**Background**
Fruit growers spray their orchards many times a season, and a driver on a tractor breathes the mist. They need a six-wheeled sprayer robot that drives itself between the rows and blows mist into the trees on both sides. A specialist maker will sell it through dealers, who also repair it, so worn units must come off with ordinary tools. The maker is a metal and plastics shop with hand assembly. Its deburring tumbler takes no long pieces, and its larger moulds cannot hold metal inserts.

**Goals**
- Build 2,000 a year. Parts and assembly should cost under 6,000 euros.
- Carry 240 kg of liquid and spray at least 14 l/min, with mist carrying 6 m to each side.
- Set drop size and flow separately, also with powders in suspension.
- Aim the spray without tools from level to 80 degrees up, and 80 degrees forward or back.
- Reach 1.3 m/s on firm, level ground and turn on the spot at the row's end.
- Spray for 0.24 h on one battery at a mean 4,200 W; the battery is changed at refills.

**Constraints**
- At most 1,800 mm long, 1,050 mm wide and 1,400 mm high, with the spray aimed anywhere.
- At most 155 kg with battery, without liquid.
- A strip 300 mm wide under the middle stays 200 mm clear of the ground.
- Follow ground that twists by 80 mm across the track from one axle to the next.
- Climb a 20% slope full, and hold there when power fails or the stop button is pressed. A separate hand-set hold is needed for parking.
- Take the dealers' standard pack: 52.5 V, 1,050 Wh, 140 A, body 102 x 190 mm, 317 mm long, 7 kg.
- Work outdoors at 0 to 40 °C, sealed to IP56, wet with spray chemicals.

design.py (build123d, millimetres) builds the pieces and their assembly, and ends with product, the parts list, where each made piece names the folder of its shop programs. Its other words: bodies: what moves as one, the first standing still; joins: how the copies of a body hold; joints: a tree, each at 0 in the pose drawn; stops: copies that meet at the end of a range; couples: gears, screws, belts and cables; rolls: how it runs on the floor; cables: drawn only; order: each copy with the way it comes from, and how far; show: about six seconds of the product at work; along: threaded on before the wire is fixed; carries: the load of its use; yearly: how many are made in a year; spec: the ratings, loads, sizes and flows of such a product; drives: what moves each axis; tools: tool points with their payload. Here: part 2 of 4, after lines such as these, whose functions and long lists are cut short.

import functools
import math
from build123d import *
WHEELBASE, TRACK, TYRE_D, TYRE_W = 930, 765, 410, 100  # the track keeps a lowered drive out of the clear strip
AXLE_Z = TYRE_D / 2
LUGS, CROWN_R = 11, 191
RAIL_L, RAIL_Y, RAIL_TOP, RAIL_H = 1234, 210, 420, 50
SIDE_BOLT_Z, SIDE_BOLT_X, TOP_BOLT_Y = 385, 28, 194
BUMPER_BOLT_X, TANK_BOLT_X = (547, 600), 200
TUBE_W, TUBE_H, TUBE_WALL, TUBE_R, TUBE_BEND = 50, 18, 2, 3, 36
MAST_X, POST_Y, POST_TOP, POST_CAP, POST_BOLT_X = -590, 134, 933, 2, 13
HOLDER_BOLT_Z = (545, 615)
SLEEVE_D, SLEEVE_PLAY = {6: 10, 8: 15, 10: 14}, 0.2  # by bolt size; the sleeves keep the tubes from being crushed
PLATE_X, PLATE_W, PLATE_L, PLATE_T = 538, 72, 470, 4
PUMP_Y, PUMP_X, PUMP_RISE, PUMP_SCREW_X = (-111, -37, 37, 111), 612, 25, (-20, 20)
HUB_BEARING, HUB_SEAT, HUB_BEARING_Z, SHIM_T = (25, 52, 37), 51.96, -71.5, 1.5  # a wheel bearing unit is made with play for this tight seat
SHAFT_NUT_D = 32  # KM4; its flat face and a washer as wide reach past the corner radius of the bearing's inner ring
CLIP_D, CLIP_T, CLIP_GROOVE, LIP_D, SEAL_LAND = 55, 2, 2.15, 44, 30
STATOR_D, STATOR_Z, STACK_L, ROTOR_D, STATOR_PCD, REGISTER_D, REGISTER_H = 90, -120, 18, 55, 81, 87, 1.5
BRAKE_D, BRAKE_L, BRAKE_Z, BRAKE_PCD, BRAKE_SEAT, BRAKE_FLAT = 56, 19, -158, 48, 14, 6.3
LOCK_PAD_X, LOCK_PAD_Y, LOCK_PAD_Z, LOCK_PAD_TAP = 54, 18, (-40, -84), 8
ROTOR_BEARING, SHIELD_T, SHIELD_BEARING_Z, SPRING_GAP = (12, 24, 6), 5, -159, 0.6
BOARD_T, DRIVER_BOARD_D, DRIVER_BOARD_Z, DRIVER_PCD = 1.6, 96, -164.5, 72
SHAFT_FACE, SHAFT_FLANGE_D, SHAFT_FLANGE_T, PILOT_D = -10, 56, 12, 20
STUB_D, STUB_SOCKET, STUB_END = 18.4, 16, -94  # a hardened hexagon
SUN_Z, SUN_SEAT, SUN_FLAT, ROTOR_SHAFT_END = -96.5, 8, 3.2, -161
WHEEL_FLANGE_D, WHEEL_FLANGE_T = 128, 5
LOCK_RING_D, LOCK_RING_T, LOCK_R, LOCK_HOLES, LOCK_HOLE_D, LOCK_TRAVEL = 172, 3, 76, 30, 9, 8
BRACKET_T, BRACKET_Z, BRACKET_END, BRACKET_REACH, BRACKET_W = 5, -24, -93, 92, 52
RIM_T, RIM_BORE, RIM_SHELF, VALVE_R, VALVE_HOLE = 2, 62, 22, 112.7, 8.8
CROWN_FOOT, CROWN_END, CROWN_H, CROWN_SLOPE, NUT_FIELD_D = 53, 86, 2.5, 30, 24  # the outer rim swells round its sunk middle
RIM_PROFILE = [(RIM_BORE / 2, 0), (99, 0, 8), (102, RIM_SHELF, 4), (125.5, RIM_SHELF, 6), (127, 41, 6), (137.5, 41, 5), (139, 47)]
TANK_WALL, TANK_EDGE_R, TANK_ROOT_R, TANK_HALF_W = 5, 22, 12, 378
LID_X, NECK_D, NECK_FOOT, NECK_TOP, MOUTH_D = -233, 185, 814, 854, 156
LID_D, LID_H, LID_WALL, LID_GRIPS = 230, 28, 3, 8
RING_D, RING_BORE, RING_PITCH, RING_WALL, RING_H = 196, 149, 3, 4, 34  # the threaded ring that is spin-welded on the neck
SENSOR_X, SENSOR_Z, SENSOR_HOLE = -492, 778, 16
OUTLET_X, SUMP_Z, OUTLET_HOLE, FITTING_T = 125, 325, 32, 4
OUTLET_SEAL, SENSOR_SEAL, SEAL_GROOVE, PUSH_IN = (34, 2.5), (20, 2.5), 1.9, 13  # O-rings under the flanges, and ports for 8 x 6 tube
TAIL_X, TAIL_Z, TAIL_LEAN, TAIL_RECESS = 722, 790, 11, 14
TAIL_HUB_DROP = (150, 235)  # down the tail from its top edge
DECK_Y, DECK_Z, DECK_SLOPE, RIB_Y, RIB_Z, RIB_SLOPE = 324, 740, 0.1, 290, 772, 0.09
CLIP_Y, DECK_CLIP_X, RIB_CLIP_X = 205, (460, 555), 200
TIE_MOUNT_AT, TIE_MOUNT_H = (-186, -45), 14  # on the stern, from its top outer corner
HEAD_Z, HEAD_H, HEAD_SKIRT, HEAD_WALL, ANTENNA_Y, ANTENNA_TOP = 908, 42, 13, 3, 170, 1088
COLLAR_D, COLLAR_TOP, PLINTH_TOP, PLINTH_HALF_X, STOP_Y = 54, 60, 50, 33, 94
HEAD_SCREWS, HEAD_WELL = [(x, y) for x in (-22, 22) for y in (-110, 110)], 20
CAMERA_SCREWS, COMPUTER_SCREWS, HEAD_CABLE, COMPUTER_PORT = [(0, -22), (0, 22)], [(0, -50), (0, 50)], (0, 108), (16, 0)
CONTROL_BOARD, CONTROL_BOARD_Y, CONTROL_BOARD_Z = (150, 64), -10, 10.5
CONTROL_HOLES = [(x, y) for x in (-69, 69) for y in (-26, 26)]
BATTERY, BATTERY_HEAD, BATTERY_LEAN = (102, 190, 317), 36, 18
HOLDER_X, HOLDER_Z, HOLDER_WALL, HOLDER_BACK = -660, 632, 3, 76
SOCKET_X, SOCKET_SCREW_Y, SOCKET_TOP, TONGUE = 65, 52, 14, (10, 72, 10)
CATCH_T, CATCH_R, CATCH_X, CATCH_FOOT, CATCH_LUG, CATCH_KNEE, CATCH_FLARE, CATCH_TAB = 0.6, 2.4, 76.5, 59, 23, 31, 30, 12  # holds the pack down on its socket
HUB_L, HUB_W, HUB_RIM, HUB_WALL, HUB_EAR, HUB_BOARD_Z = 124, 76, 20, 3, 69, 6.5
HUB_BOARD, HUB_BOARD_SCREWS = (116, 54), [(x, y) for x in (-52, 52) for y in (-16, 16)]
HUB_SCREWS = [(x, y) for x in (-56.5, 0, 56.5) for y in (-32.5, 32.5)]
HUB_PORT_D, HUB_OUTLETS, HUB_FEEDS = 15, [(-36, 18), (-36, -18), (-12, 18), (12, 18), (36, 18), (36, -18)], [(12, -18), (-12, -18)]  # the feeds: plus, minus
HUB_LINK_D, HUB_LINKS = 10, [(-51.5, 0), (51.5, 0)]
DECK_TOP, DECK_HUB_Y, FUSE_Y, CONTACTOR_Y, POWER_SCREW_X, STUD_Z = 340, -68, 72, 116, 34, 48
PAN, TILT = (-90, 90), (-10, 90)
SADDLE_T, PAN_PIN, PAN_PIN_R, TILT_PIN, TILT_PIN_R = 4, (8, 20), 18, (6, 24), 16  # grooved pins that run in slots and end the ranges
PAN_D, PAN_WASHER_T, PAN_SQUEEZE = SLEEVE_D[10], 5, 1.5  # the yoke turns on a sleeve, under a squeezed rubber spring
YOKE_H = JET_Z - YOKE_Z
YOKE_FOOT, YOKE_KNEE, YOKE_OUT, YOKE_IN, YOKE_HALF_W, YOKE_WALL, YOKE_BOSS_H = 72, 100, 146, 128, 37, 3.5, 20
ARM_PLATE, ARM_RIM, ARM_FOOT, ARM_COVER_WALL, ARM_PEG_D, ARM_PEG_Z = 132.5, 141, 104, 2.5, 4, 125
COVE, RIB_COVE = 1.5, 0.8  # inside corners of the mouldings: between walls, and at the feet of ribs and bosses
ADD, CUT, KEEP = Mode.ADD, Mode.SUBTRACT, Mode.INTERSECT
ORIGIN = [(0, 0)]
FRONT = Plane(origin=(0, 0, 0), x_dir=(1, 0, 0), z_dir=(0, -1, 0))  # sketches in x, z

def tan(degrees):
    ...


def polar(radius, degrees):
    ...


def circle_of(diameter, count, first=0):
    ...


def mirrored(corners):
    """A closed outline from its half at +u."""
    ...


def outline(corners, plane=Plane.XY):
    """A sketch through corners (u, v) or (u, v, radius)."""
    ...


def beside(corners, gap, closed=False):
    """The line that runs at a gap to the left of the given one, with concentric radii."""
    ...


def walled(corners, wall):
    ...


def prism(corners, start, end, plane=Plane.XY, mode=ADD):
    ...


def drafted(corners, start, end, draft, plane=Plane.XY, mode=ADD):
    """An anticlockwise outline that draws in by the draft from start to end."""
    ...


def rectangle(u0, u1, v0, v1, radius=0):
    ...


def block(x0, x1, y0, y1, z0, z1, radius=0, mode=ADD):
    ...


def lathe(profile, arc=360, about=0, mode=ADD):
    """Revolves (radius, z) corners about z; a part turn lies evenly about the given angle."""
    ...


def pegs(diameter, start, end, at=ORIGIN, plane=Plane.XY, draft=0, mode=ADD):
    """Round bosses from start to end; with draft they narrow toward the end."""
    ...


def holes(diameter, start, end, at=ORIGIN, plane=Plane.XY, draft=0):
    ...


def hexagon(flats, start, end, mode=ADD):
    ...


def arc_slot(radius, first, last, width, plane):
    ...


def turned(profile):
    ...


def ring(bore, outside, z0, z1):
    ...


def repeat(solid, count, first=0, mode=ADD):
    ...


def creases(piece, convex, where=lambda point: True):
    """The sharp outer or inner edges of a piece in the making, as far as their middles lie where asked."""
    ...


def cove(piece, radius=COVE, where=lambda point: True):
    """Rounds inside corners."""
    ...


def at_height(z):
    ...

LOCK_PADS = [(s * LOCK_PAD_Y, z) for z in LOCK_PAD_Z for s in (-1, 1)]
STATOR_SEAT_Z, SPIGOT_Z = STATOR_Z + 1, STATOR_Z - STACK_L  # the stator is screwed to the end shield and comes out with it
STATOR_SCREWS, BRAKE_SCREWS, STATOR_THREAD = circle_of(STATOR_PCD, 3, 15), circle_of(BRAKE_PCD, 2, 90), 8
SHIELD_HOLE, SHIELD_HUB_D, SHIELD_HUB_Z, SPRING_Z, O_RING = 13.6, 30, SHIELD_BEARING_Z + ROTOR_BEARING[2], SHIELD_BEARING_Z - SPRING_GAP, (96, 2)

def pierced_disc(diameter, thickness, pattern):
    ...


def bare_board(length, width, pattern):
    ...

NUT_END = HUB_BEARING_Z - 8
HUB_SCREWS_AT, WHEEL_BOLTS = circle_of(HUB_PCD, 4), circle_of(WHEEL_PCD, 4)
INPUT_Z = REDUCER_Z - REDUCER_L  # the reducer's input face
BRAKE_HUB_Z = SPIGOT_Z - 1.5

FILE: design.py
def make_reducer_carrier():
    with BuildPart() as carrier:
        pegs(55.8, NUT_END - 0.5, SUN_Z + 0.7)
        hexagon(STUB_SOCKET, SUN_Z, NUT_END, CUT)
        holes(21, SUN_Z + 0.7, SUN_Z + 2)
    return carrier.part


def make_reducer_sun():
    with BuildPart() as sun:
        pegs(20.6, SUN_Z + 1.8, INPUT_Z + 7.5)
        with BuildSketch(Plane.XY.offset(SUN_Z + 2)):
            Circle(SUN_SEAT / 2 + 0.015)
            with Locations((0, SUN_FLAT + 2.015)):
                Rectangle(10, 4, mode=CUT)
        extrude(amount=-14, mode=CUT)
    return sun.part


def make_wheel_stator():
    outside = STATOR_D / 2 - 0.05
    with BuildPart() as stator:
        lathe(rectangle(ROTOR_D / 2 + 0.5, outside, SPIGOT_Z, STATOR_Z))
        lathe(rectangle(REGISTER_D / 2, outside, SPIGOT_Z - REGISTER_H, SPIGOT_Z))
        with BuildPart(mode=Mode.PRIVATE) as coil:
            prism(rectangle(-6.5, 6.5, SPIGOT_Z - 4, STATOR_Z + 4, 3.5), 30, 39.5, Plane.YZ)
        repeat(coil.part, 12)
        holes(3.4, SPIGOT_Z, STATOR_Z, STATOR_SCREWS)
    return stator.part


def make_wheel_rotor():
    low, high = SPIGOT_Z, STATOR_Z
    return turned([(7, low), (ROTOR_D / 2, low), (ROTOR_D / 2, high), (21, high), (21, low + 5), (12, low + 5), (12, high), (7, high)])


BRAKE_DISC_Z = (BRAKE_Z + BRAKE_L - 3.7, BRAKE_Z + BRAKE_L - 1.7)


def make_brake():
    """Magnet, springs, armature and end plate, as released; it nests in the stator's end windings."""
    with BuildPart() as brake:
        lathe(rectangle(12, BRAKE_D / 2, BRAKE_Z, BRAKE_Z + BRAKE_L))
        holes(SHIELD_HUB_D + 1, BRAKE_Z, SHIELD_HUB_Z + 1)
        holes(BRAKE_D - 6, BRAKE_DISC_Z[0] - 0.15, BRAKE_DISC_Z[1] + 0.15)
        holes(3, BRAKE_Z, BRAKE_Z + 6.5, BRAKE_SCREWS)
    return brake.part


def make_brake_disc():
    with BuildPart() as disc:
        pegs(22, BRAKE_HUB_Z, BRAKE_HUB_Z - 7)
        pegs(BRAKE_D - 7, *BRAKE_DISC_Z)
        with BuildSketch(Plane.XY.offset(BRAKE_HUB_Z)):
            Circle(BRAKE_SEAT / 2)
            with Locations((0, BRAKE_FLAT + 2.02)):
                Rectangle(BRAKE_SEAT, 4, mode=CUT)
        extrude(amount=-7, mode=CUT)
    return disc.part


def bearing_ring(size, outer):
    bore, outside, width = size
    part = bore + 0.32 * (outside - bore)
    return ring(part + 0.2, outside, 0, width) if outer else ring(bore, part, 0, width)


def make_bearing_spring():
    """Preloads the rotor's bearings and takes up their end play; it stands 0.3 higher than its gap."""
    return turned([(7.15, 0), (11.85, SPRING_GAP - 0.1), (11.85, SPRING_GAP + 0.3), (7.15, 0.4)])


def make_shaft_seal():
    lip, rim = SEAL_LAND / 2 - 0.3, HUB_BEARING[1] / 2 + 0.15
    return turned([(lip, 0), (18, 0), (18, 4), (23.5, 4), (23.5, 0), (rim, 0), (rim, 7), (SEAL_LAND / 2 + 1, 7), (lip, 5)])


def make_circlip():
    with BuildPart() as clip:
        lathe(rectangle(23, CLIP_D / 2, 0, CLIP_T), arc=320)
    return clip.part


def make_shaft_nut():
    with BuildPart() as nut:
        lathe([(10, 0), (SHAFT_NUT_D / 2, 0), (SHAFT_NUT_D / 2, -4.3), (13, -6), (10, -6)])
        with PolarLocations(SHAFT_NUT_D / 2, 4):
            Box(4, 4, 14, mode=CUT)
    return nut.part


def make_o_ring(bore, cord):
    with BuildPart() as seal:
        Torus((bore + cord) / 2, cord / 2)
    return seal.part


def make_gland(size):
    flats, cap, height, bore = {12: (15, 16.8, 22, 7), 16: (19, 21.2, 25, 10)}[size]
    with BuildPart() as gland:
        lathe([(0, -8), (size / 2, -8), (size / 2, 5.5), (cap / 2, 5.5), (cap / 2, height - 6), (0.36 * cap, height), (0, height)])
        hexagon(flats, 0, 3.5)
        holes(bore, -8, height)
    return gland.part


# ---------------------------------------------------------------- Wheel
HUB_HOLES = {PILOT_D + 0.2: ORIGIN, 9: HUB_SCREWS_AT, 10.5: WHEEL_BOLTS}
RIM_HOLES = {RIM_BORE: ORIGIN, 10.5: WHEEL_BOLTS}
LOCK_RING_HOLES = {**HUB_HOLES, LOCK_HOLE_D + 0.5: circle_of(2 * LOCK_R, LOCK_HOLES)}


def make_wheel_flange():
    return pierced_disc(WHEEL_FLANGE_D, WHEEL_FLANGE_T, HUB_HOLES)


def make_wheel_stud():
    return turned([(0, 4), (7, 4), (8.5, 2.5), (8.5, 0), (5.29, 0), (5.29, -7), (5, -7.5), (5, -25), (0, -25)])  # the knurl, 10.8 across, is drawn plain


def make_lock_ring():
    return pierced_disc(LOCK_RING_D, LOCK_RING_T, LOCK_RING_HOLES)


def rim_half():
    with BuildPart() as rim:
        lathe(walled(RIM_PROFILE, RIM_T))
        split(bisect_by=Plane.XY.offset(RIM_PROFILE[-1][1]), keep=Keep.BOTTOM)
        holes(10.5, -1, 5, WHEEL_BOLTS)
    return rim.part


def rim_crown(lift):
    """The swelling round the nuts, up to the sheet's tyre side or, lifted by its thickness, to its face."""
    run, shift = CROWN_H / tan(CROWN_SLOPE), lift * tan(CROWN_SLOPE / 2)
    with BuildPart() as crown:
        lathe([(CROWN_FOOT - shift, lift), (CROWN_FOOT - shift + run, lift + CROWN_H, 3 + lift), (CROWN_END, lift)])
        holes(NUT_FIELD_D + 2 * (run - shift) + 2 * RIM_T * tan(CROWN_SLOPE / 2), lift + CROWN_H, lift, WHEEL_BOLTS, draft=90 - CROWN_SLOPE)
    return crown.part


def make_outer_rim():
    with BuildPart() as rim:
        add([rim_half(), rim_crown(RIM_T)])
        add(rim_crown(0), mode=CUT)
    return rim.part


VALVE_AT = polar(VALVE_R, 45)


def make_inner_rim():
    with BuildPart() as rim:
        add(rim_half())
        holes(VALVE_HOLE, RIM_SHELF - 1, RIM_SHELF + RIM_T + 1, [VALVE_AT])  # for a snap-in tyre valve
    return rim.part


def make_tyre_valve():
    return turned([(1.2, -5), (6.5, -5), (6.5, -RIM_T), (VALVE_HOLE / 2 + 0.2, -RIM_T), (VALVE_HOLE / 2 + 0.2, 0), (5.3, 0), (5.3, 3), (3.8, 4), (3.8, 14), (1.2, 14)])


LUG = [(-6, 60), (-6, 36), (0, 22), (15, 9), (26, -3), (32, -8), (39, -7), (43, -1), (41, 6), (25, 19), (11, 30), (6, 38), (6, 60)]  # along the tread, across it


def make_tyre():
    half = TYRE_W / 2
    skin = [(126, 29), (127, 41, 6), (140, 41), (142, 45), (164, half + 3, 26), (CROWN_R, 33, 27)]
    lining = [(140, 32), (163, 45, 18), (CROWN_R - 7, 29, 18)]
    with BuildPart() as lug:
        prism(LUG, 160, AXLE_Z + 1, Plane.YZ)
        lathe([(CROWN_R - 4, -10), (AXLE_Z, -10), (AXLE_Z, half - 3), (166, half - 3), (CROWN_R - 9, 31), (CROWN_R - 4, 16)], arc=60, mode=KEEP)
        prism([(AXLE_Z + 1, 17), (AXLE_Z + 1, half), (168, half), (AXLE_Z - 7, 41)], -50, 50, FRONT, CUT)
    with BuildPart() as tyre:
        lathe([c[:1] + (s * c[1],) + c[2:] for side, s in ((skin, 1), (skin[::-1], -1), (lining, -1), (lining[::-1], 1)) for c in side])
        add([bar.rotate(Axis.Z, (k + shift) * 360 / LUGS) for bar, shift in ((lug.part, 0), (lug.part.mirror(Plane.XY), 0.5)) for k in range(LUGS)])
    return tyre.part


BRACKET_HOLE, BRACKET_CORNER = 12.5, 12


def make_lock_bracket():
    with BuildPart() as bracket:
        bend = [(BRACKET_REACH, BRACKET_Z), (LOCK_PAD_X, BRACKET_Z, 2 * BRACKET_T), (LOCK_PAD_X, BRACKET_END)]
        prism(walled(bend, BRACKET_T), -BRACKET_W / 2, BRACKET_W / 2, FRONT)
        fillet(bracket.edges().filter_by(Axis.Z).group_by(Axis.X)[-1], BRACKET_CORNER)
        holes(BRACKET_HOLE, BRACKET_Z, BRACKET_Z - BRACKET_T, [(LOCK_R, 0)])
        holes(5.5, LOCK_PAD_X, LOCK_PAD_X + BRACKET_T, LOCK_PADS, Plane.YZ)
    return bracket.part


def make_lock_sleeve():
    """Cam-action index plunger; z = 0 bears on the bracket."""
    with BuildPart() as sleeve:
        lathe([(4.05, 12), (6, 12), (6, 0), (8, 0), (8, -74), (4.05, -74), (4.05, -30), (6, -30), (6, -20 + LOCK_TRAVEL), (4.05, -20 + LOCK_TRAVEL)])
        hexagon(17, 0, -6)
        holes(8.1, 0, -6)
    return sleeve.part


def make_lock_pin():
    with BuildPart() as pin:
        lathe([(0, 16), (3.2, 16), (4, 15), (4, -20), (5.8, -20), (5.8, -30), (4, -30), (4, -84), (7, -84), (7, -94), (0, -94)])
        prism(rectangle(-3.5, 3.5, 0, 62, 2), -92, -86)
    return pin.part


# ---------------------------------------------------------------- Tank
TAIL = Plane(origin=(TAIL_X, 0, TAIL_Z), x_dir=(0, 1, 0), z_dir=(1, 0, -tan(TAIL_LEAN)))
SIDE, FLOOR = ((0, TANK_HALF_W, 690), (0, 1, -0.05)), ((0, 0, RAIL_TOP), (0, 0, -1))
SHOULDER, BILGE = ((0, TANK_HALF_W, 690), (0, 0.93, 1)), ((0, TANK_HALF_W, 465), (0, 0.9, -1))
ROOF, DECK = ((0, RIB_Y, RIB_Z), (0, RIB_SLOPE, 1)), ((0, DECK_Y, DECK_Z), (0, DECK_SLOPE, 1))
SPINE = ((0, 142, 758), (0, 1, 0.6))
BOW, STERN = ((-531, TANK_HALF_W, 690), (-1, 0.48, -0.2)), ((566, TANK_HALF_W, 690), (1, 0.25, -0.06))
STERN_FACE = Plane(origin=STERN[0], x_dir=(-0.25, 1, 0), z_dir=STERN[1])


def facing_in(face):
    return face[0], tuple(-v for v in face[1])


TANK_BODY = [SIDE, FLOOR, SHOULDER, BILGE, ROOF, BOW, STERN]
TANK_DECKS = [[facing_in(DECK), facing_in(SPINE), ((-335, 0, 750), (1, 0, -0.6))],
              [facing_in(DECK), facing_in(SPINE), ((-148, 0, 750), (-1, 0, -0.6)), ((148, 0, 750), (1, 0, -0.6))],
              [facing_in(DECK), facing_in(SPINE), ((330, 0, 750), (-1, 0, -0.6))],
              [facing_in(DECK), ((-420, 0, 798), (0.5, 0, -1))]]
TANK_TAIL = [ROOF, SPINE, FLOOR, ((626, 172, 600), (0.66, 1, 0)), (tuple(TAIL.origin), tuple(TAIL.z_dir)), ((560, 0, 0), (-1, 0, 0))]
TANK_RELIEFS = [[((0, 172, 0), (0, -1, 0)), ((-100, TANK_HALF_W, 0), (-1, -0.16, 0)), ((100, TANK_HALF_W, 0), (1, -0.16, 0))],  # waist, for the hoops
                [((-540, 0, 0), (1, 0, 0)), ((-540, 172, 0), (0.45, 1, 0))],  # notch for the mast
                [((-565, 0, 503), (0.17, 0, 1)), ((-420, 0, RAIL_TOP), (1.1, 0, 1))],  # over the power parts
                [((665, 0, 505), (-0.12, 0, 1)), ((425, 0, RAIL_TOP), (-1.1, 0, 1))],  # over the pumps
                [((-375, TANK_HALF_W, 518), (0.14, -0.7, 1)), ((-375, TANK_HALF_W, 518), (1.15, -0.5, 1))],  # wheel arches
                [((390, TANK_HALF_W, 525), (-0.2, -0.7, 1)), ((390, TANK_HALF_W, 525), (-1.15, -0.5, 1))],
                [((s * 100, DECK_Y, 458), (s * 0.65, -0.7, 1)) for s in (-1, 1)]]  # the middle tyre clears it with the buffer squeezed by half
TANK_SUMP = [((0, 0, SUMP_Z), (0, 0, -1)), ((80, 0, SUMP_Z), (-1, 0, -0.15)), ((170, 0, SUMP_Z), (0.42, 0, -1)), ((0, 70, SUMP_Z), (0, 1, -0.3)), ((0, 0, RAIL_TOP + 20), (0, 0, 1)), ((420, 0, 0), (1, 0, 0))]


def bounded(faces, inset, y0=0):
    """The solid behind all the faces, each set in by inset."""
    solid = Solid.make_box(1800, 600, 800, Plane((-900, y0, 200)))
    for point, normal in faces:
        normal = Vector(normal).normalized()
        solid = solid.split(Plane(Vector(point) - normal * inset, z_dir=normal), Keep.BOTTOM)
    return solid


def dish(corners, plane, depth, inset, slope=45):
    """A sunk panel with sloping sides and a round foot, as the tool that cuts it."""
    inset *= 1.08  # the wall gathers along its edges
    with BuildPart() as tool:
        rim = beside(corners, -(depth + 8) * tan(slope) - inset * tan(45 - slope / 2), closed=True)
        drafted(beside(rim, -inset * tan(slope), closed=True), 8, -depth - inset, slope, plane)
        fillet(tool.faces().sort_by(Axis(plane.origin, plane.z_dir))[0].edges(), 10 + inset)
    return tool.part


@functools.cache
def tank_body(inset):
    """The tank as a full solid; with an inset, the room inside it."""
    with BuildPart() as half:
        add(bounded(TANK_BODY, inset))
        add([bounded(faces, -inset, -50) for faces in TANK_DECKS], mode=CUT)
        add(bounded(TANK_TAIL, inset))
        add([bounded(faces, -inset, -50) for faces in TANK_RELIEFS], mode=CUT)
        add(bounded(TANK_SUMP, inset))
        for convex, radius in ((False, TANK_ROOT_R + inset), (True, TANK_EDGE_R - inset)):
            fillet(creases(half, convex, lambda p: p.Y > 0.01), radius)
        for x0, x1 in ((-470, -165), (165, 522)):  # side panels, which fade out downward
            flank = Plane(origin=(0, TANK_HALF_W, 640), x_dir=(-1, 0, 0), z_dir=(0, 1, 0))
            add(dish(rectangle(-x0, -x1, -230, 0, 12), flank, 12, inset, 58), mode=CUT)
        bow = Plane(origin=BOW[0], x_dir=(-0.52, -1, 0), z_dir=(-1, 0.52, -0.2))  # the bow's panel runs out inward and downward
        add(dish([(44, -250, 8), (260, -250, 8), (260, 10, 8), (76, 10, 8), (44, -20, 8)], bow, 11, inset), mode=CUT)
        add(dish([(-150, -200, 8), (-38, -200, 8), (-38, -16, 8), (-70, 14, 8), (-150, 14, 8)], STERN_FACE, 7, inset), mode=CUT)
    with BuildPart() as tank:
        add([half.part, half.part.mirror(Plane.XZ)])
        add(dish(rectangle(-85, 85, -330, -104, 8), TAIL, TAIL_RECESS, inset, 30), mode=CUT)
        neck = [(0, 770), (LID_D / 2 + 40, 770), (LID_D / 2 + 1, NECK_FOOT, 12), (NECK_D / 2, NECK_FOOT + 1, 8), (NECK_D / 2, NECK_TOP, 10), (0, NECK_TOP)]
        add(turned([(0, 770), *beside(neck[1:], inset)]).moved(Pos(LID_X, 0, 0)))
        pad = [(44, 750), (39, SENSOR_Z, 8), (0, SENSOR_Z)]  # wide enough for the melt to pass round its pockets
        add(turned([(0, 750), *beside(pad, inset)]).moved(Pos(SENSOR_X, 0, 0)))
        cove(tank, 3 + inset, lambda p: abs(p.Y) > 0.01 and (p - Vector(SENSOR_X, 0, 765)).length < 52)
    return tank.part


def on_slope(x, y, y0, z0, slope):
    return Plane(origin=(x, y, z0 + (y0 - abs(y)) * slope), x_dir=(math.copysign(1, y), 0, 0), z_dir=(0, math.copysign(slope, y), 1))


CLIP_SEATS = [seat for s in (-1, 1) for seat in (*[on_slope(x, s * CLIP_Y, DECK_Y, DECK_Z, DECK_SLOPE) for x in DECK_CLIP_X], on_slope(RIB_CLIP_X, s * CLIP_Y, RIB_Y, RIB_Z, RIB_SLOPE))]
TIE_MOUNT_SEATS = [Plane((p.X, s * p.Y, p.Z), (-0.25, s, 0), (n.X, s * n.Y, n.Z)) for p, n in [(STERN_FACE.from_local_coords(TIE_MOUNT_AT), STERN_FACE.z_dir)] for s in (-1, 1)]
TAIL_HUBS = [Plane(TAIL.from_local_coords((0, -drop, -TAIL_RECESS)), TAIL.x_dir, TAIL.z_dir) for drop in TAIL_HUB_DROP]
TANK_BOLTS = [(a * TANK_BOLT_X, s * TOP_BOLT_Y) for s in (-1, 1) for a in (-1, 1)]
HUB_EARS = [(s * HUB_EAR, 0) for s in (-1, 1)]
POCKETS = {5: (10, 12), 8: (22, 18)}  # by thread: diameter and depth of the blind pockets for the inserts, so that no screw passes the wall
POCKET_EDGE, POCKET_SPARE, INSERT_KNURL = 3, 1.5, 0.4
SENSOR_SCREWS, OUTLET_SCREWS = circle_of(38, 4, 45), [(a * 15, s * 24) for s in (-1, 1) for a in (-1, 1)]
UNDER = (0, 0, -1)
TANK_PORTS = [(MOUTH_D, Plane((LID_X, 0, NECK_TOP))), (SENSOR_HOLE, Plane((SENSOR_X, 0, SENSOR_Z))), (OUTLET_HOLE, Plane((OUTLET_X, 0, SUMP_Z), z_dir=UNDER))]

INSERT_SEATS = {8: [Plane((x, y, RAIL_TOP), z_dir=UNDER) for x, y in TANK_BOLTS],
                5: [*[Plane((OUTLET_X + x, y, SUMP_Z), z_dir=UNDER) for x, y in OUTLET_SCREWS], *[Plane((SENSOR_X + x, y, SENSOR_Z)) for x, y in SENSOR_SCREWS],
                    *[Plane(hub.from_local_coords(ear), z_dir=hub.z_dir) for hub in TAIL_HUBS for ear in HUB_EARS], *CLIP_SEATS, *TIE_MOUNT_SEATS]}


def insert_room(size):
    diameter, depth = POCKETS[size]
    return turned([(0, 0), (diameter / 2, 0), (diameter / 2, -depth, POCKET_EDGE), (0, -depth)])


def insert_boss(size):
    """The wall, as the melt closes it over a pocket's pin."""
    diameter, depth = POCKETS[size]
    side, end = diameter / 2 + TANK_WALL, -depth - TANK_WALL - 0.2
    return turned([(0, 0), (side + 1.4, 0), (side + 1.4, -TANK_WALL), (side + 0.4, -TANK_WALL - 1.2), (side - 0.1, end, POCKET_EDGE + TANK_WALL + 0.5), (0, end)])


def at_inserts(make):
    return [shape.moved(Location(seat)) for size, places in INSERT_SEATS.items() for shape in [make(size)] for seat in places]


def tank_moulding():
    with BuildPart() as room:
        add(tank_body(TANK_WALL))
        add(at_inserts(insert_boss), mode=CUT)
    with BuildPart() as tank:
        add(tank_body(0))
        add([room.part, *at_inserts(insert_room)], mode=CUT)
    return tank.part


def make_tank():
    with BuildPart() as tank:
        add(tank_moulding())
        add([Solid.make_cylinder(diameter / 2, 16, seat.offset(-8)) for diameter, seat in TANK_PORTS], mode=CUT)
    return tank.part


def make_tank_insert(size):
    """Melted in flush with the face at z = 0; its knurls are drawn plain."""
    outside, end = POCKETS[size][0] / 2 + 0.04, POCKET_SPARE - POCKETS[size][1]
    return turned([(size / 2, 0), (outside, 0), (outside, end + POCKET_SPARE), (outside - POCKET_SPARE, end), (size / 2, end)])


def seal_groove(seal, way):
    """In a flange's face at z = 0; it squeezes the O-ring by a quarter."""
    lathe(rectangle(seal[0] / 2 - 0.1, seal[0] / 2 + 1.3 * seal[1], 0, way * SEAL_GROOVE), mode=CUT)


LID_SEAT = 2  # room over the ring for the basket's rim and the gasket
RING_PILOT, RING_THREAD, LID_BORE, LID_THREAD_END = (191.5, -6), -24, 192.8, -4


def neck_ring_moulding():
    """z = 0 is its top; the gasket bears there."""
    outside, pilot = RING_D / 2, RING_PILOT[0] / 2
    return turned([(RING_BORE / 2, 0), (pilot - 0.1, 0, 1), (pilot, -4), (outside + 0.1, RING_PILOT[1] - 0.1), (outside + 0.4, -RING_H), (outside - 3.5, -RING_H),
                   (outside - 3.8, -RING_WALL, 8), (MOUTH_D / 2, -RING_WALL), (MOUTH_D / 2 - 0.2, -RING_WALL - TANK_WALL), (RING_BORE / 2 + 0.2, -RING_WALL - TANK_WALL)])


def make_neck_ring():
    with BuildPart() as neck:
        add(neck_ring_moulding())
        lathe(rectangle(RING_D / 2, RING_D, 0, RING_THREAD - 2), mode=CUT)
    return neck.part


def tank_lid_moulding():
    top, bore = LID_SEAT + LID_WALL, LID_BORE / 2
    with BuildPart() as lid:
        lathe([(15.3, LID_SEAT), (bore - 0.4, LID_SEAT), (bore - 0.15, top - LID_H), (RING_D / 2 + 2.1, top - LID_H), (RING_D / 2 + 2.35, LID_SEAT), (LID_D / 2 - 6, LID_SEAT),
               (LID_D / 2 - 5.2, top - LID_H), (LID_D / 2 - 2.5, top - LID_H), (LID_D / 2 - 3.2, top, 3), (15.3, top)])
        with BuildPart(mode=Mode.PRIVATE) as grip:
            drafted(rectangle(LID_D / 2 - 4.2, LID_D / 2, -9, 9, 1.5), top - LID_H, top - 2, 1.5)
        repeat(grip.part, LID_GRIPS)
    return lid.part


def make_tank_lid():
    with BuildPart() as lid:
        add(tank_lid_moulding())
        holes(LID_BORE, -LID_H, LID_SEAT)
        holes(RING_D, -LID_H, LID_THREAD_END)  # the thread is cut and not moulded
    return lid.part


def make_lid_gasket():
    return ring(178, 194, 0, LID_SEAT + 1)


def make_breather():
    with BuildPart() as breather:
        lathe([(4, -10), (15, -10), (15, 0), (28, 0), (28, 4, 1.5), (21, 5), (21, 11), (28, 12), (28, 19, 3), (10, 21), (0, 21), (0, 10), (4, 10)])
        prism([(-48, -12, 5), (-18, -18), (-18, 18), (-48, 12, 5)], 15, 19)
        holes(4, 0, 30, [(0, 8)], Plane.YZ)
    return breather.part


BASKET = [(0, -110), (66, -110, 8), (RING_BORE / 2 - 0.5, 0, 0.5), (RING_BORE / 2 + 5, 0)]


def make_fill_basket():
    with BuildPart() as basket:
        lathe(walled(BASKET, 2))
        with BuildPart(mode=Mode.PRIVATE) as slot:
            block(18, 57, -1, 1, -111, -107)
        repeat(slot.part, 24, mode=CUT)
    return basket.part


SENSOR_BARB, OUTLET_BARB = 26, 58  # the air tube runs between them, so the level is read in the sump


def make_level_sensor():
    with BuildPart() as sensor:
        lathe([(0, -SENSOR_BARB), (2.2, -SENSOR_BARB), (2.2, -12), (SENSOR_HOLE / 2 - 0.4, -12), (SENSOR_HOLE / 2 - 0.4, 0), (26, 0), (26, FITTING_T, 1), (14, FITTING_T), (14, 22, 3), (0, 22)])
        pegs(10, -26, 0, [(0, 15)], Plane.YZ)
        holes(5.5, 0, FITTING_T, SENSOR_SCREWS)
        seal_groove(SENSOR_SEAL, 1)
    return sensor.part


MANIFOLD_Z, MANIFOLD_X, MANIFOLD_Y = -24, 140, (-33, -11, 11, 33)


def make_outlet():
    """Bulkhead fitting with strainer, drain cock, four ports and the air tube's mouth; z = 0 is the sump's underside."""
    with BuildPart() as outlet:
        lathe([(0, OUTLET_BARB), (2.2, OUTLET_BARB), (2.2, 46), (6, 46), (6, 40), (14, 40), (OUTLET_HOLE / 2 - 0.4, 8), (OUTLET_HOLE / 2 - 0.4, 0), (34, 0), (34, -FITTING_T), (18, -FITTING_T), (18, -42, 6), (0, -42)])
        along = Plane.YZ.shift_origin((0, 0, MANIFOLD_Z))
        pegs(28, 0, 122, plane=along)
        pegs(44, 96, 114, plane=along)
        prism(rectangle(-44, 44, -10, 10, 9), 114, 126, along)
        pegs(PUSH_IN, 126, MANIFOLD_X, [(y, 0) for y in MANIFOLD_Y], along)
        pegs(16, 0, 30, [(70, MANIFOLD_Z)], FRONT)
        prism(rectangle(50, 90, MANIFOLD_Z - 4, MANIFOLD_Z + 4, 3), 30, 38, FRONT)
        holes(5.5, 0, -FITTING_T, OUTLET_SCREWS)
        seal_groove(OUTLET_SEAL, -1)
        holes(20, 36, MANIFOLD_Z)
        holes(18, 0, 118, plane=along)
        prism(rectangle(-38, 38, -5, 5, 4), 117, 123, along, CUT)
        holes(6, 120, MANIFOLD_X, [(y, 0) for y in MANIFOLD_Y], along)
        holes(5, -20, 20, [(0, z) for z in (8, 16, 24, 32)], FRONT)
        holes(3, OUTLET_BARB, 42)
        holes(3, -7, 7, [(0, 42.5)], FRONT)
    return outlet.part


def make_hose_clip():
    with BuildPart() as clip:
        prism([(7, 0), (7, 3), (-8, 3), (-8, 23, 5), (-31, 23, 5), (-31, 0)], -7, 7, Plane.YZ)
        prism(rectangle(-28.5, -10.5, 3, 20.5, 3), -7, 7, Plane.YZ, CUT)
        holes(5.5, 0, 3)
    return clip.part


def make_tie_mount():
    with BuildPart() as mount:
        block(-7, 7, -8, 8, 0, TIE_MOUNT_H, 1)
        holes(5.5, 0, 3)
        holes(9.5, 3, TIE_MOUNT_H)
        prism(rectangle(-3, 3, 9.5, 11.5), -7, 7, Plane.YZ, CUT)
    return mount.part


PORT_Y, PORT_X, PORT_Z = 12, -13, -42


def make_pump():
    """The shaft lies along x; the origin is on it, at the face of the pump's head."""
    with BuildPart() as pump:
        prism(rectangle(-24, 24, -24, 24, 8), -26, -2, Plane.YZ)
        pegs(34, -2, 0, plane=Plane.YZ)
        pegs(26, -32, -26, plane=Plane.YZ)  # drain gap between head and motor
        pegs(44, -104, -32, plane=Plane.YZ)
        block(PLATE_X - PUMP_X - 28, PLATE_X - PUMP_X + 28, -10, 10, -PUMP_RISE, -15)
        pegs(PUSH_IN, -20, PORT_Z, [(PORT_X, s * PORT_Y) for s in (-1, 1)])
        holes(5.5, -8, PORT_Z, [(PORT_X, s * PORT_Y) for s in (-1, 1)])
        holes(32, -22, -6, plane=Plane.YZ)
        holes(8.1, -50, -22, plane=Plane.YZ)
        holes(22, -90, -50, plane=Plane.YZ)
        holes(5, -PUMP_RISE, -PUMP_RISE + 10, [(PLATE_X - PUMP_X + x, 0) for x in PUMP_SCREW_X])
    return pump.part


def make_pump_impeller():
    with BuildPart() as impeller:
        pegs(8, -52, -7, plane=Plane.YZ)
        pegs(21, -89.8, -50.2, plane=Plane.YZ)
        with BuildSketch(Plane.YZ.offset(-21.8)):
            Circle(7)
            for angle in (0, 60, 120):
                Rectangle(31.4, 2.5, angle)
        extrude(amount=15.6)
    return impeller.part


# ---------------------------------------------------------------- Mast
HEAD_PLAN = mirrored([(35, -ANTENNA_Y - 35, 33), (35, -122, 20), (46, -102, 20), (46, 102, 20), (35, 122, 20), (35, ANTENNA_Y + 35, 33)])
HEAD_RIM = mirrored([(148, -HEAD_SKIRT), (ANTENNA_Y + 40, 1)])
HEAD_DRAFT, SLEEVE_TOP, FLOOR_INSET = 1.5, POST_TOP - HEAD_Z, HEAD_WALL + 1.9  # the floor leaves 1.5 all round for its seal


def head_body(inset):
    """The mast head as a full solid; with an inset, the room inside it."""
    low, top = -HEAD_SKIRT - 2, HEAD_H - inset
    with BuildPart() as head:
        levels = ((inset, low), (inset + (36 - low) * tan(HEAD_DRAFT), 36 - 0.4 * inset), (7.3 + 0.4 * inset, top))
        loft([outline(beside(HEAD_PLAN, i, closed=True), Plane.XY.offset(z)) for i, z in levels], ruled=True)
        plinth = ((rectangle(-36, 36, -70, 70, 12), top), (rectangle(-PLINTH_HALF_X, PLINTH_HALF_X, -38, 38, 10), PLINTH_TOP - inset))
        loft([outline(beside(c, 0.8 * inset, closed=True), Plane.XY.offset(z)) for c, z in plinth], ruled=True)
        collar = [(COLLAR_D / 2, 30), (COLLAR_D / 2 - 0.6, COLLAR_TOP - 4), (COLLAR_D / 2 - 4, COLLAR_TOP), (0, COLLAR_TOP)]
        add([turned([(0, 30), *beside(collar, inset)]).moved(Pos(0, s * ANTENNA_Y, 0)) for s in (-1, 1)])
    return head.part


def make_mast_head():
    with BuildPart() as room:
        add(head_body(HEAD_WALL))
        roof, eave = PLINTH_TOP - HEAD_WALL, PLINTH_HALF_X - 0.8 * HEAD_WALL
        fillet(creases(room, True, lambda p: p.Z > 0 and abs(p.Z - roof) > 1), COVE)
        for s in (-1, 1):  # the plinth's long corners; those across it are blunt
            prism([(s * (eave - 5), roof + 0.3), (s * (eave - 0.15), roof - 0.05, 2), (s * (eave + 2.6), roof - 3.4), (s * 40, roof + 3)], -50, 50, FRONT, CUT)
    with BuildPart() as head:
        add(head_body(0))
        cove(head, RIB_COVE)
        add(room.part, mode=CUT)
        prism([*HEAD_RIM[3:], *HEAD_RIM[:2], (230, -30), (-230, -30), HEAD_RIM[2]], -60, 60, Plane.YZ, CUT)
        pegs(9, HEAD_H - HEAD_WALL + 1, HEAD_WELL, HEAD_SCREWS, draft=1)
        cove(head, RIB_COVE, at_height(HEAD_H - HEAD_WALL))
        holes(3.5, HEAD_WELL, HEAD_H - HEAD_WALL, HEAD_SCREWS, draft=0.5)
        holes(16.5, COLLAR_TOP, COLLAR_TOP - HEAD_WALL, [(0, s * ANTENNA_Y) for s in (-1, 1)])
        holes(22.5, HEAD_H, HEAD_H - HEAD_WALL, [(0, STOP_Y)])  # panel hole of a 22 mm stop button
        holes(4.5, PLINTH_TOP, PLINTH_TOP - HEAD_WALL, CAMERA_SCREWS)
        holes(12, PLINTH_TOP, PLINTH_TOP - HEAD_WALL, [COMPUTER_PORT])
    return head.part


CONTROL_SCREWS = [(-y, x + CONTROL_BOARD_Y) for x, y in CONTROL_HOLES]
CONTROL_PORT = (COMPUTER_PORT[1] - CONTROL_BOARD_Y, -COMPUTER_PORT[0])


def post_socket(side, grow):
    return rectangle(-TUBE_W / 2 - grow, TUBE_W / 2 + grow, side * (POST_Y - TUBE_H / 2 - grow), side * (POST_Y + TUBE_H / 2 + grow), TUBE_R + grow)


def make_head_floor():
    with BuildPart() as floor:
        drafted(beside(HEAD_PLAN, FLOOR_INSET, closed=True), 0, HEAD_WALL, HEAD_DRAFT)
        for s in (-1, 1):
            drafted(post_socket(s, 3.4), HEAD_WALL, SLEEVE_TOP + HEAD_WALL, 0.7)
            drafted(post_socket(s, 0.4), 0, SLEEVE_TOP, 0.7, mode=CUT)
        fillet(creases(floor, True, at_height(SLEEVE_TOP + HEAD_WALL)), COVE + HEAD_WALL)
        pegs(15, HEAD_WALL, HEAD_WELL, HEAD_SCREWS, draft=1.5)
        pegs(6.5, HEAD_WALL, CONTROL_BOARD_Z, CONTROL_SCREWS, draft=1)
        cove(floor)
        holes(10, 0, HEAD_WELL - HEAD_WALL, HEAD_SCREWS, draft=1.5)
        cove(floor, 0.5)  # round the screws' heads
        holes(4.5, HEAD_WELL, HEAD_WELL - HEAD_WALL, HEAD_SCREWS)
        holes(2.4, CONTROL_BOARD_Z, 2, CONTROL_SCREWS, draft=0.5)
        holes(9, SLEEVE_TOP, SLEEVE_TOP + HEAD_WALL, [(0, s * POST_Y) for s in (-1, 1)])
        for diameter, at in ((4.5, COMPUTER_SCREWS), (14, [COMPUTER_PORT]), (16.5, [HEAD_CABLE])):
            holes(diameter, 0, HEAD_WALL, at)
    return floor.part


def make_head_seal():
    """A sponge strip round the floor's edge, 2.2 thick as sold."""
    with BuildPart() as seal:
        drafted(beside(HEAD_PLAN, FLOOR_INSET - 2.2, closed=True), 0, HEAD_WALL, HEAD_DRAFT)
        drafted(beside(HEAD_PLAN, FLOOR_INSET, closed=True), 0, HEAD_WALL, HEAD_DRAFT, mode=CUT)
    return seal.part


CONDUIT_D, CONDUIT_PITCH, CONDUIT_RIBS, CONDUIT_CUFF = 16, 4, 44, 28


def make_conduit():
    """Hangs from the head's gland by its end sleeve; z = 0 is the underside of the head's floor."""
    r, end = CONDUIT_D / 2, -CONDUIT_CUFF - CONDUIT_PITCH * CONDUIT_RIBS
    ribs = [(u, -CONDUIT_CUFF - CONDUIT_PITCH * (k + v)) for k in range(CONDUIT_RIBS) for u, v in ((r - 1.4, 0), (r - 1.4, 0.4), (r, 0.5), (r, 0.9))]
    return turned([(10.55, -10), (12, -10), (12, -CONDUIT_CUFF), *ribs, (r - 1.4, end), (r - 2, end), (r - 2, -26), (10.55, -26)])


def make_post_insert():
    """Bonded into the tube, with 0.1 of play a side; its round-edged cap covers the tube's end."""
    half_w, half_h = TUBE_W / 2 - TUBE_WALL - 0.1, TUBE_H / 2 - TUBE_WALL - 0.1
    with BuildPart() as insert:
        block(-TUBE_W / 2, TUBE_W / 2, -TUBE_H / 2, TUBE_H / 2, -POST_CAP, 0, TUBE_R)
        fillet(creases(insert, True, at_height(0)), COVE)
        block(-half_w, half_w, -half_h, half_h, -30, 0, TUBE_R - TUBE_WALL)
        holes(8, 0, -30)
    return insert.part


def make_control_board():
    return bare_board(*CONTROL_BOARD, {3.2: CONTROL_HOLES, 12: [CONTROL_PORT]})


def make_antenna():
    height = ANTENNA_TOP - HEAD_Z - COLLAR_TOP
    return turned([(0, -13), (8, -13), (8, 0), (20, 0), (18.5, height, 2), (0, height)])


def make_camera():
    with BuildPart() as camera:
        shell = [(-44, -18, 4), (-26, -37, 6), (30, -37, 6), (40, -24, 6), (40, 24, 6), (30, 37, 6), (-26, 37, 6), (-44, 18, 4)]
        drafted(beside(shell, 4, closed=True), 0, 28, -8)
        drafted(shell, 28, 36, 25)
        prism([(-54, -15, 3), (-38, -22), (-38, 22), (-54, 15, 3)], 28, 31)
        pegs(20, -38, -47, [(0, 16)], Plane.YZ)
        holes(14, -47, -45.5, [(0, 16)], Plane.YZ)
        block(-18, 18, -1.5, 1.5, 35, 36, mode=CUT)
        holes(4, 0, 10, CAMERA_SCREWS)
    return camera.part


def make_stop_button():
    return turned([(0, -24), (11, -24), (11, 0), (14.5, 0), (14.5, 5), (10, 6), (12, 14), (16, 16), (16, 23, 3), (0, 24)])


def make_computer():
    with BuildPart() as computer:
        drafted(rectangle(-34, 34, -66, 66, 8), 0, -24, 4)
        for x in range(-25, 26, 5):
            block(x - 1, x + 1, -56, 56, -31, -24)
        block(-22, 22, -18, 18, -34, -24, 4)
        for y in (-44, -22, 22, 44):
            pegs(11, -30, -37, [(y, -17)], Plane.YZ)
        holes(4, 0, -10, COMPUTER_SCREWS)
    return computer.part


# ---------------------------------------------------------------- Battery, in a frame that leans with it
BATTERY_FRAME = Plane(origin=(HOLDER_X, 0, HOLDER_Z), x_dir=(1, 0, tan(BATTERY_LEAN)), z_dir=(-tan(BATTERY_LEAN), 0, 1))
HOLDER_BOLTS = [(p.X, p.Z) for p in (BATTERY_FRAME.to_local_coords(Vector(MAST_X, 0, z)) for z in HOLDER_BOLT_Z)]
POST_FACE = POST_Y - TUBE_H / 2
HOLDER_SIDE = [(-58, 101, 10), (22, POST_FACE - 1, 30), (HOLDER_BACK, POST_FACE - 1, 6), (HOLDER_BACK, 78, 7), (57, 78, 3)]  # the back is set in, for the cables
HOLDER_BRIM = [(-70, 108, 16), (16, POST_FACE + 7, 30), (42, POST_FACE + 7, 5)]
HOLDER_PLAN, HOLDER_TRAY = [[*[(x, -y, r) for x, y, r in side], *reversed(side)] for side in (HOLDER_SIDE, HOLDER_BRIM)]
HOLDER_FOOT = [(-75, -84), (95, -136)]  # the line of its lower edge
HOLDER_DRAFT, HOLDER_DEPTH, NUT_SEAT = 0.7, 140, 7
HOLDER_PADS = [POST_FACE - 1 - HOLDER_WALL + (z - NUT_SEAT) * tan(HOLDER_DRAFT) for _, z in HOLDER_BOLTS]


def holder_body(inset, mode=ADD):
    extrude(outline(beside(HOLDER_PLAN, inset, closed=True)), HOLDER_DEPTH, dir=(0, 0, -1), taper=HOLDER_DRAFT, mode=mode)


def make_battery_holder():
    with BuildPart() as guides:  # they leave the pack 0.5 at their lower ends
        for s in (-1, 1):
            for guide in (rectangle(0, 2, s * (BATTERY[1] / 2 + 1.4), s * 120), rectangle(-60, -BATTERY[0] / 2 - 1.2, s * 65, s * 67), rectangle(60, BATTERY[0] / 2 + 1.5, s * 65, s * 67)):
                drafted(guide, -HOLDER_WALL, -HOLDER_DEPTH, -0.5)
        holder_body(HOLDER_WALL / 2, KEEP)
    with BuildPart() as tray:
        drafted(beside(HOLDER_TRAY, HOLDER_WALL, closed=True), 0, 9, -1)
        fillet(creases(tray, True, at_height(0)), COVE)
    with BuildPart() as holder:
        holder_body(0)
        drafted(HOLDER_TRAY, -HOLDER_WALL, 9, 1)
        cove(holder, COVE, at_height(-HOLDER_WALL))
        prism([(55, 0), (55, -9), (56.2, -9), (57.05, -HOLDER_WALL, COVE), (HOLDER_BACK - 2, -HOLDER_WALL), (HOLDER_BACK - 2, 0)], -79, 79, FRONT)  # shelf for the socket
        add(tray.part, mode=CUT)
        block(36, 50, -POST_FACE + 4, POST_FACE - 4, 0, 9, mode=CUT)
        holder_body(HOLDER_WALL, CUT)
        add(guides.part)
        cove(holder, RIB_COVE, lambda p: abs(p.Z + HOLDER_DEPTH / 2) < 5)
        for s in (-1, 1):
            for (x, z), pad in zip(HOLDER_BOLTS, HOLDER_PADS):  # a flat for the nut, a boss for the post
                block(x - NUT_SEAT, x + NUT_SEAT, s * pad, s * (pad + 1), z - NUT_SEAT, z + NUT_SEAT)
            pegs(16, s * (POST_FACE - 3), s * POST_FACE, HOLDER_BOLTS, FRONT)
        for s in (-1, 1):
            holes(6.6, s * (POST_FACE - 8), s * POST_FACE, HOLDER_BOLTS, FRONT)
        holes(4.5, 0, -HOLDER_WALL, [(SOCKET_X, s * SOCKET_SCREW_Y) for s in (-1, 1)])
        block(SOCKET_X - 6, SOCKET_X + 6, -30, 30, -HOLDER_WALL, 0, 4, CUT)
        prism([*HOLDER_FOOT, (95, -160), (-75, -160)], -140, 140, FRONT, CUT)
    return holder.part


def make_battery():
    depth, width, length = BATTERY
    with BuildPart() as battery:
        block(-depth / 2, depth / 2, -width / 2, width / 2, BATTERY_HEAD - length, BATTERY_HEAD - 8, 12)
        with BuildSketch(Plane.YZ.offset(-depth / 2)):  # cooling slots
            with Locations(*[(y, -112 - 20 * row - 10 * (column % 2)) for row in range(8) for column, y in enumerate(range(-55, 56, 11))]):
                Rectangle(5, 15)
            with Locations((0, 14), (0, 21)):
                Rectangle(130, 1.5)
        extrude(amount=1.5, mode=CUT)
        for x in range(-44, -20, 4):
            block(x, x + 1.5, -64, 64, BATTERY_HEAD - 9.5, BATTERY_HEAD - 8, mode=CUT)
    return battery.part


def make_battery_cap():
    """The pack's corner guards, handle, and plug with the lug for the catch."""
    depth, width, _ = BATTERY
    top = BATTERY_HEAD - 8
    with BuildPart() as cap:
        for s in (-1, 1):
            for a in (-1, 1):
                drafted(rectangle(a * (depth / 2 - 22), a * (depth / 2 + 10), s * (width / 2 - 26), s * (width / 2 + 9), 10), 0, BATTERY_HEAD, 7)
            block(-34, 34, s * (width / 2 - 20), s * (width / 2 - 14), top, top + 2)
        block(22, depth / 2, -76, 76, top, top + 6, 3)
        block(depth / 2 - 5, SOCKET_X + 10, -44, 44, SOCKET_TOP + 0.5, top + 8, 4)
        block(SOCKET_X - TONGUE[0] / 2, SOCKET_X + TONGUE[0] / 2, -TONGUE[1] / 2, TONGUE[1] / 2, SOCKET_TOP - TONGUE[2], top, 2)
        prism([(SOCKET_X + 10, CATCH_LUG - 8), (CATCH_X + 2, CATCH_LUG - 2), (CATCH_X + 2, CATCH_LUG), (SOCKET_X + 10, CATCH_LUG)], -12, 12, FRONT)
        block(-12, 24, -48, 48, top, top + 3, 6)
        prism(walled([(-58, top), (-32, top + 22, 14), (32, top + 22, 14), (58, top)], -7), -2, 16, Plane.YZ)
        block(-depth / 2, depth / 2, -width / 2, width / 2, -10, top, 12, CUT)
    return cap.part


def make_battery_socket():
    with BuildPart() as socket:
        block(-9, 9, -60, 60, 0, 8, 4)
        block(-9, 9, -42, 42, 8, SOCKET_TOP, 4)
        block(-TONGUE[0] / 2 - 0.3, TONGUE[0] / 2 + 0.3, -TONGUE[1] / 2 - 0.3, TONGUE[1] / 2 + 0.3, SOCKET_TOP - TONGUE[2] - 1, SOCKET_TOP, 2, CUT)  # the shroud, not the blades, takes side loads
        pegs(10, 0, -12, [(0, s * 18) for s in (-1, 1)])
        holes(4, 0, 8, [(0, s * SOCKET_SCREW_Y) for s in (-1, 1)])
    return socket.part


CATCH_TIP = polar(CATCH_TAB, 90 - CATCH_FLARE)
CATCH_SIDE = [(CATCH_FOOT, -HOLDER_WALL), (CATCH_X, -HOLDER_WALL, CATCH_R), (CATCH_X, CATCH_KNEE, CATCH_R + CATCH_T), (CATCH_X + CATCH_TIP[0], CATCH_KNEE + CATCH_TIP[1])]
CATCH_OUTSIDE, CATCH_WINDOW = [(SOCKET_SCREW_Y + 10, 4), (22, CATCH_KNEE - 4)], [(SOCKET_SCREW_Y - 10, 4), (14, CATCH_LUG + 0.1)]


def make_battery_catch():
    """A spring stirrup: the pack's lug pushes it aside and snaps under its bar; a thumb on the tab frees it."""
    with BuildPart() as catch:
        prism(walled(CATCH_SIDE, -CATCH_T), -70, 70, FRONT)
        prism(mirrored([(CATCH_OUTSIDE[0][0], -10), *CATCH_OUTSIDE, (CATCH_OUTSIDE[1][0], 70)]), 50, 100, Plane.YZ, KEEP)
        prism(mirrored([(CATCH_WINDOW[0][0], -10), *CATCH_WINDOW]), 50, 100, Plane.YZ, CUT)
        holes(4.5, 0, -10, [(SOCKET_X, s * SOCKET_SCREW_Y) for s in (-1, 1)])
    return catch.part


# ---------------------------------------------------------------- Hubs and power parts
HUB_PLAN = rectangle(-HUB_L / 2, HUB_L / 2, -HUB_W / 2, HUB_W / 2, 5)
HUB_FLOOR, HUB_SPONGE, HUB_GAP, HUB_STOP_D = 3, 3, 2, 5  # the gasket as cut, and squeezed by a third between the cover's stops
HUB_LID, HUB_PLUG_TOP = HUB_RIM + HUB_GAP, 42
HUB_SOCKETS = {HUB_PORT_D: HUB_OUTLETS + HUB_FEEDS, HUB_LINK_D: HUB_LINKS}
HUB_GASKET_HOLES = {**HUB_SOCKETS, HUB_STOP_D: HUB_SCREWS}
POWER_PIN, SIGNAL_PIN, FEED_PIN, LINK_PITCH = (3.6, -1.5), (2.6, 4.5), 2.5, 2  # the sockets' solder pins


def make_hub_base():
    with BuildPart() as base:
        drafted(HUB_PLAN, 0, HUB_RIM, 1)
        drafted(beside(HUB_PLAN, HUB_WALL, closed=True), HUB_RIM, HUB_FLOOR, 1, mode=CUT)
        pegs(9.4, HUB_FLOOR, HUB_RIM, HUB_SCREWS, draft=0.5)
        cove(base, COVE + 0.5, lambda p: p.Z > HUB_FLOOR + 1)
        cove(base, COVE, at_height(HUB_FLOOR))
        drafted(rectangle(-HUB_EAR - 8, HUB_EAR + 8, -10, 10, 6), 0, HUB_FLOOR, 2)
        cove(base, COVE, at_height(HUB_FLOOR))
        holes(2.4, HUB_RIM, HUB_RIM - 10, HUB_SCREWS, draft=0.5)
        holes(4.4, 0, HUB_RIM - 12.5, HUB_SCREWS, draft=1)
        pegs(6.4, HUB_FLOOR, HUB_BOARD_Z, HUB_BOARD_SCREWS + [(x, y) for x in (-24, 0, 24) for y in (-16, 16)], draft=2)
        cove(base, RIB_COVE, at_height(HUB_FLOOR))
        holes(2.4, HUB_BOARD_Z, 1.2, HUB_BOARD_SCREWS, draft=0.5)
        holes(5.5, 0, HUB_FLOOR, HUB_EARS)
    return base.part


def make_hub_gasket():
    """One sheet seals the base's rim and the collar of each socket; the cover's screws pass through it."""
    with BuildPart() as gasket:
        prism(HUB_PLAN, 0, HUB_SPONGE)
        for diameter, at in HUB_GASKET_HOLES.items():
            holes(diameter, 0, HUB_SPONGE, at)
    return gasket.part


def make_hub_cover():
    top = HUB_LID + HUB_WALL
    with BuildPart() as cover:
        drafted(HUB_PLAN, HUB_LID, top, 2)
        pegs(HUB_STOP_D, HUB_LID, HUB_RIM, HUB_SCREWS, draft=1)
        holes(3.1, top, HUB_RIM, HUB_SCREWS)
        for diameter, at in HUB_SOCKETS.items():
            pegs(diameter + 5.5, top, top + 3, at, draft=3)
            holes(diameter + 1, HUB_LID, top + 3, at, draft=2)
    return cover.part


def make_hub_board():
    power = [(x + s * POWER_PIN[0], y + POWER_PIN[1] * math.copysign(1, y)) for x, y in HUB_OUTLETS for s in (-1, 1)]
    return bare_board(*HUB_BOARD, {3.2: HUB_BOARD_SCREWS + power, 2.6: [(x + u * FEED_PIN, y + v * FEED_PIN) for x, y in HUB_FEEDS for u in (-1, 1) for v in (-1, 1)]})


def make_deck_board():
    """The same board as in the tail's hubs, with the fuses of the wheel drives."""
    return make_hub_board()


def make_hub_socket(diameter):
    """With its keyed plug; it stands on the board, and its collar bears on the gasket."""
    r, foot = diameter / 2, HUB_BOARD_Z + BOARD_T
    return turned([(0, foot), (r, foot), (r, HUB_RIM - 2), (r + 2, HUB_RIM - 2), (r + 2, HUB_RIM), (r, HUB_RIM), (r, HUB_PLUG_TOP - 9), (r - 0.8, HUB_PLUG_TOP - 9), (r - 1.8, HUB_PLUG_TOP), (0, HUB_PLUG_TOP)])


FUSE_STUDS = dict(zip(("pack", "to contactor", "from contactor", "upper tail", "standby", "deck", "lower tail", "minus"), [(x, y) for y in (13, -13) for x in (-40, -11, 11, 40)]))


def make_main_fuse():
    screws = [(s * POWER_SCREW_X, 0) for s in (-1, 1)]
    with BuildPart() as fuse:
        block(-48, 48, -20, 20, 0, STUD_Z, 4)
        pegs(9, STUD_Z, STUD_Z + 8, list(FUSE_STUDS.values()))
        holes(10, STUD_Z, 4, screws)
        holes(5.5, 0, 4, screws)
    return fuse.part


CONTACTOR_STUDS = [(s * 11, 0) for s in (-1, 1)]


def make_contactor():
    with BuildPart() as contactor:
        block(-42, 42, -12, 12, 0, 4, 6)
        lathe([(0, 0), (22, 0), (22, STUD_Z, 3), (0, STUD_Z)])
        pegs(9, STUD_Z, STUD_Z + 8, CONTACTOR_STUDS)
        holes(5.5, 0, 4, [(s * POWER_SCREW_X, 0) for s in (-1, 1)])
    return contactor.part


# ---------------------------------------------------------------- Jet
SLOT_PLAY, SADDLE_LIP = 0.4, TUBE_W / 2 + 0.2
SADDLE_CHANNEL = mirrored([(SADDLE_LIP + 0.5, -9), (SADDLE_LIP, 0, 2)])


def make_pan_saddle():
    slack = math.degrees(SLOT_PLAY / 2 / PAN_PIN_R)
    with BuildPart() as saddle:
        drafted(rectangle(-27, 27, -SADDLE_LIP - 4.4, SADDLE_LIP + 4.4, 2), SADDLE_CHANNEL[0][1], SADDLE_T, 1)
        prism(SADDLE_CHANNEL, -30, 30, Plane.YZ, CUT)
        holes(PAN_D + SLEEVE_PLAY, 0, SADDLE_T)
        extrude(arc_slot(PAN_PIN_R, 90 + PAN[0] + slack, 90 + PAN[1] - slack, PAN_PIN[0] + SLOT_PLAY, Plane.XY), SADDLE_T, mode=CUT)  # pan stop
    return saddle.part


YOKE_BELLY = [(YOKE_FOOT, 0, 12), (YOKE_OUT, YOKE_KNEE)]
YOKE_DRAFT, PIN_BOSS_H = 0.6, 17


def yoke_inner(z):
    return YOKE_IN + (z - YOKE_H) * tan(YOKE_DRAFT)


def arm_outline(inset, low=ARM_FOOT, corner=()):
    """An upright arm, seen along the tilt axis."""
    top = YOKE_H + YOKE_HALF_W
    return mirrored([(YOKE_HALF_W + (YOKE_H - low) * tan(YOKE_DRAFT) - inset, low + inset, *corner), (YOKE_HALF_W - 0.4 - inset, top - inset, YOKE_HALF_W - 0.6 - inset)])

def make_yoke():
    top, foot = YOKE_H + YOKE_HALF_W, YOKE_HALF_W + YOKE_H * tan(YOKE_DRAFT)
    slack = math.degrees(SLOT_PLAY / 2 / TILT_PIN_R)
    with BuildPart() as channel:  # the foot and the sloping arms are a channel, open upward
        floor = beside([(0, 0), *YOKE_BELLY], YOKE_WALL)
        rise = floor[2][1] - (floor[2][0] - yoke_inner(80)) * YOKE_KNEE / (YOKE_OUT - YOKE_FOOT)
        prism(mirrored([floor[1], (yoke_inner(rise), rise, 4), (yoke_inner(120), 120)]), -50, 50, FRONT)
        prism(mirrored([(foot - YOKE_WALL - 1.3, 0), (foot - YOKE_WALL - 0.1, 121)]), -150, 150, Plane.YZ, KEEP)
        pegs(22, 0, YOKE_BOSS_H, draft=1, mode=CUT)
        pegs(16, 0, PIN_BOSS_H, [(0, PAN_PIN_R)], draft=1, mode=CUT)
        for x, y0, y1 in [(s * x, *ends) for s in (-1, 1) for x, *ends in ((44, -40, 40), (5.5, -40, 0), (5.5, PAN_PIN_R, 40))]:
            prism([(x - 1.3, 0), (x + 1.3, 0), (x + 1, PIN_BOSS_H), (x - 1, PIN_BOSS_H)], -y0, -y1, FRONT, CUT)
        fillet(creases(channel, True, lambda p: YOKE_WALL + 1 < p.Z < PIN_BOSS_H - 1 and abs(p.X) < 50), COVE + 0.5)
        fillet(creases(channel, True, at_height(YOKE_WALL)), COVE)
    with BuildPart() as yoke:
        arm = [(YOKE_OUT - 0.1, ARM_FOOT), (ARM_RIM, ARM_FOOT), (ARM_RIM, top + 1), (yoke_inner(top + 1), top + 1), (yoke_inner(106), 106)]
        prism(mirrored([*YOKE_BELLY, *arm, (62, 22, 10)]), -50, 50, FRONT)
        prism(arm_outline(0, 0), -150, 150, Plane.YZ, KEEP)
        add(channel.part, mode=CUT)
        for s in (-1, 1):
            for y in (-23.5, 0, 23.5):  # the knee is cored from below, the upright arm from outside
                drafted(rectangle(s * (YOKE_IN + 1.4), s * (YOKE_OUT - 2.5), y - 10.7, y + 10.7, 2.5), 70, ARM_FOOT - 2.8, 0.7, mode=CUT)
            drafted(arm_outline(3, ARM_FOOT - 3, [2.5]), s * ARM_RIM, s * ARM_PLATE, 1, Plane.YZ, CUT)
        cove(yoke, COVE, lambda p: at_height(ARM_FOOT - 2.8)(p) or abs(abs(p.X) - ARM_PLATE) < 0.01)
        for s in (-1, 1):
            holes(8.3, s * (YOKE_IN - 2), s * ARM_PLATE, [(0, YOKE_H)], Plane.YZ)
            holes(ARM_PEG_D, s * (YOKE_IN - 2), s * ARM_PLATE, [(0, ARM_PEG_Z)], Plane.YZ)
            stop = arc_slot(TILT_PIN_R, 270 + TILT[0] + slack, 270 + TILT[1] - slack, TILT_PIN[0] + SLOT_PLAY, Plane.YZ.shift_origin((0, 0, YOKE_H)).offset(s * (YOKE_IN - 2)))  # tilt stop
            extrude(stop, 8, dir=(s, 0, 0), mode=CUT)
        holes(PAN_D + 0.6, 0, YOKE_BOSS_H, draft=0.5)
        holes(PAN_PIN[0] - 0.05, 0, PIN_BOSS_H, [(0, PAN_PIN_R)])
    return yoke.part
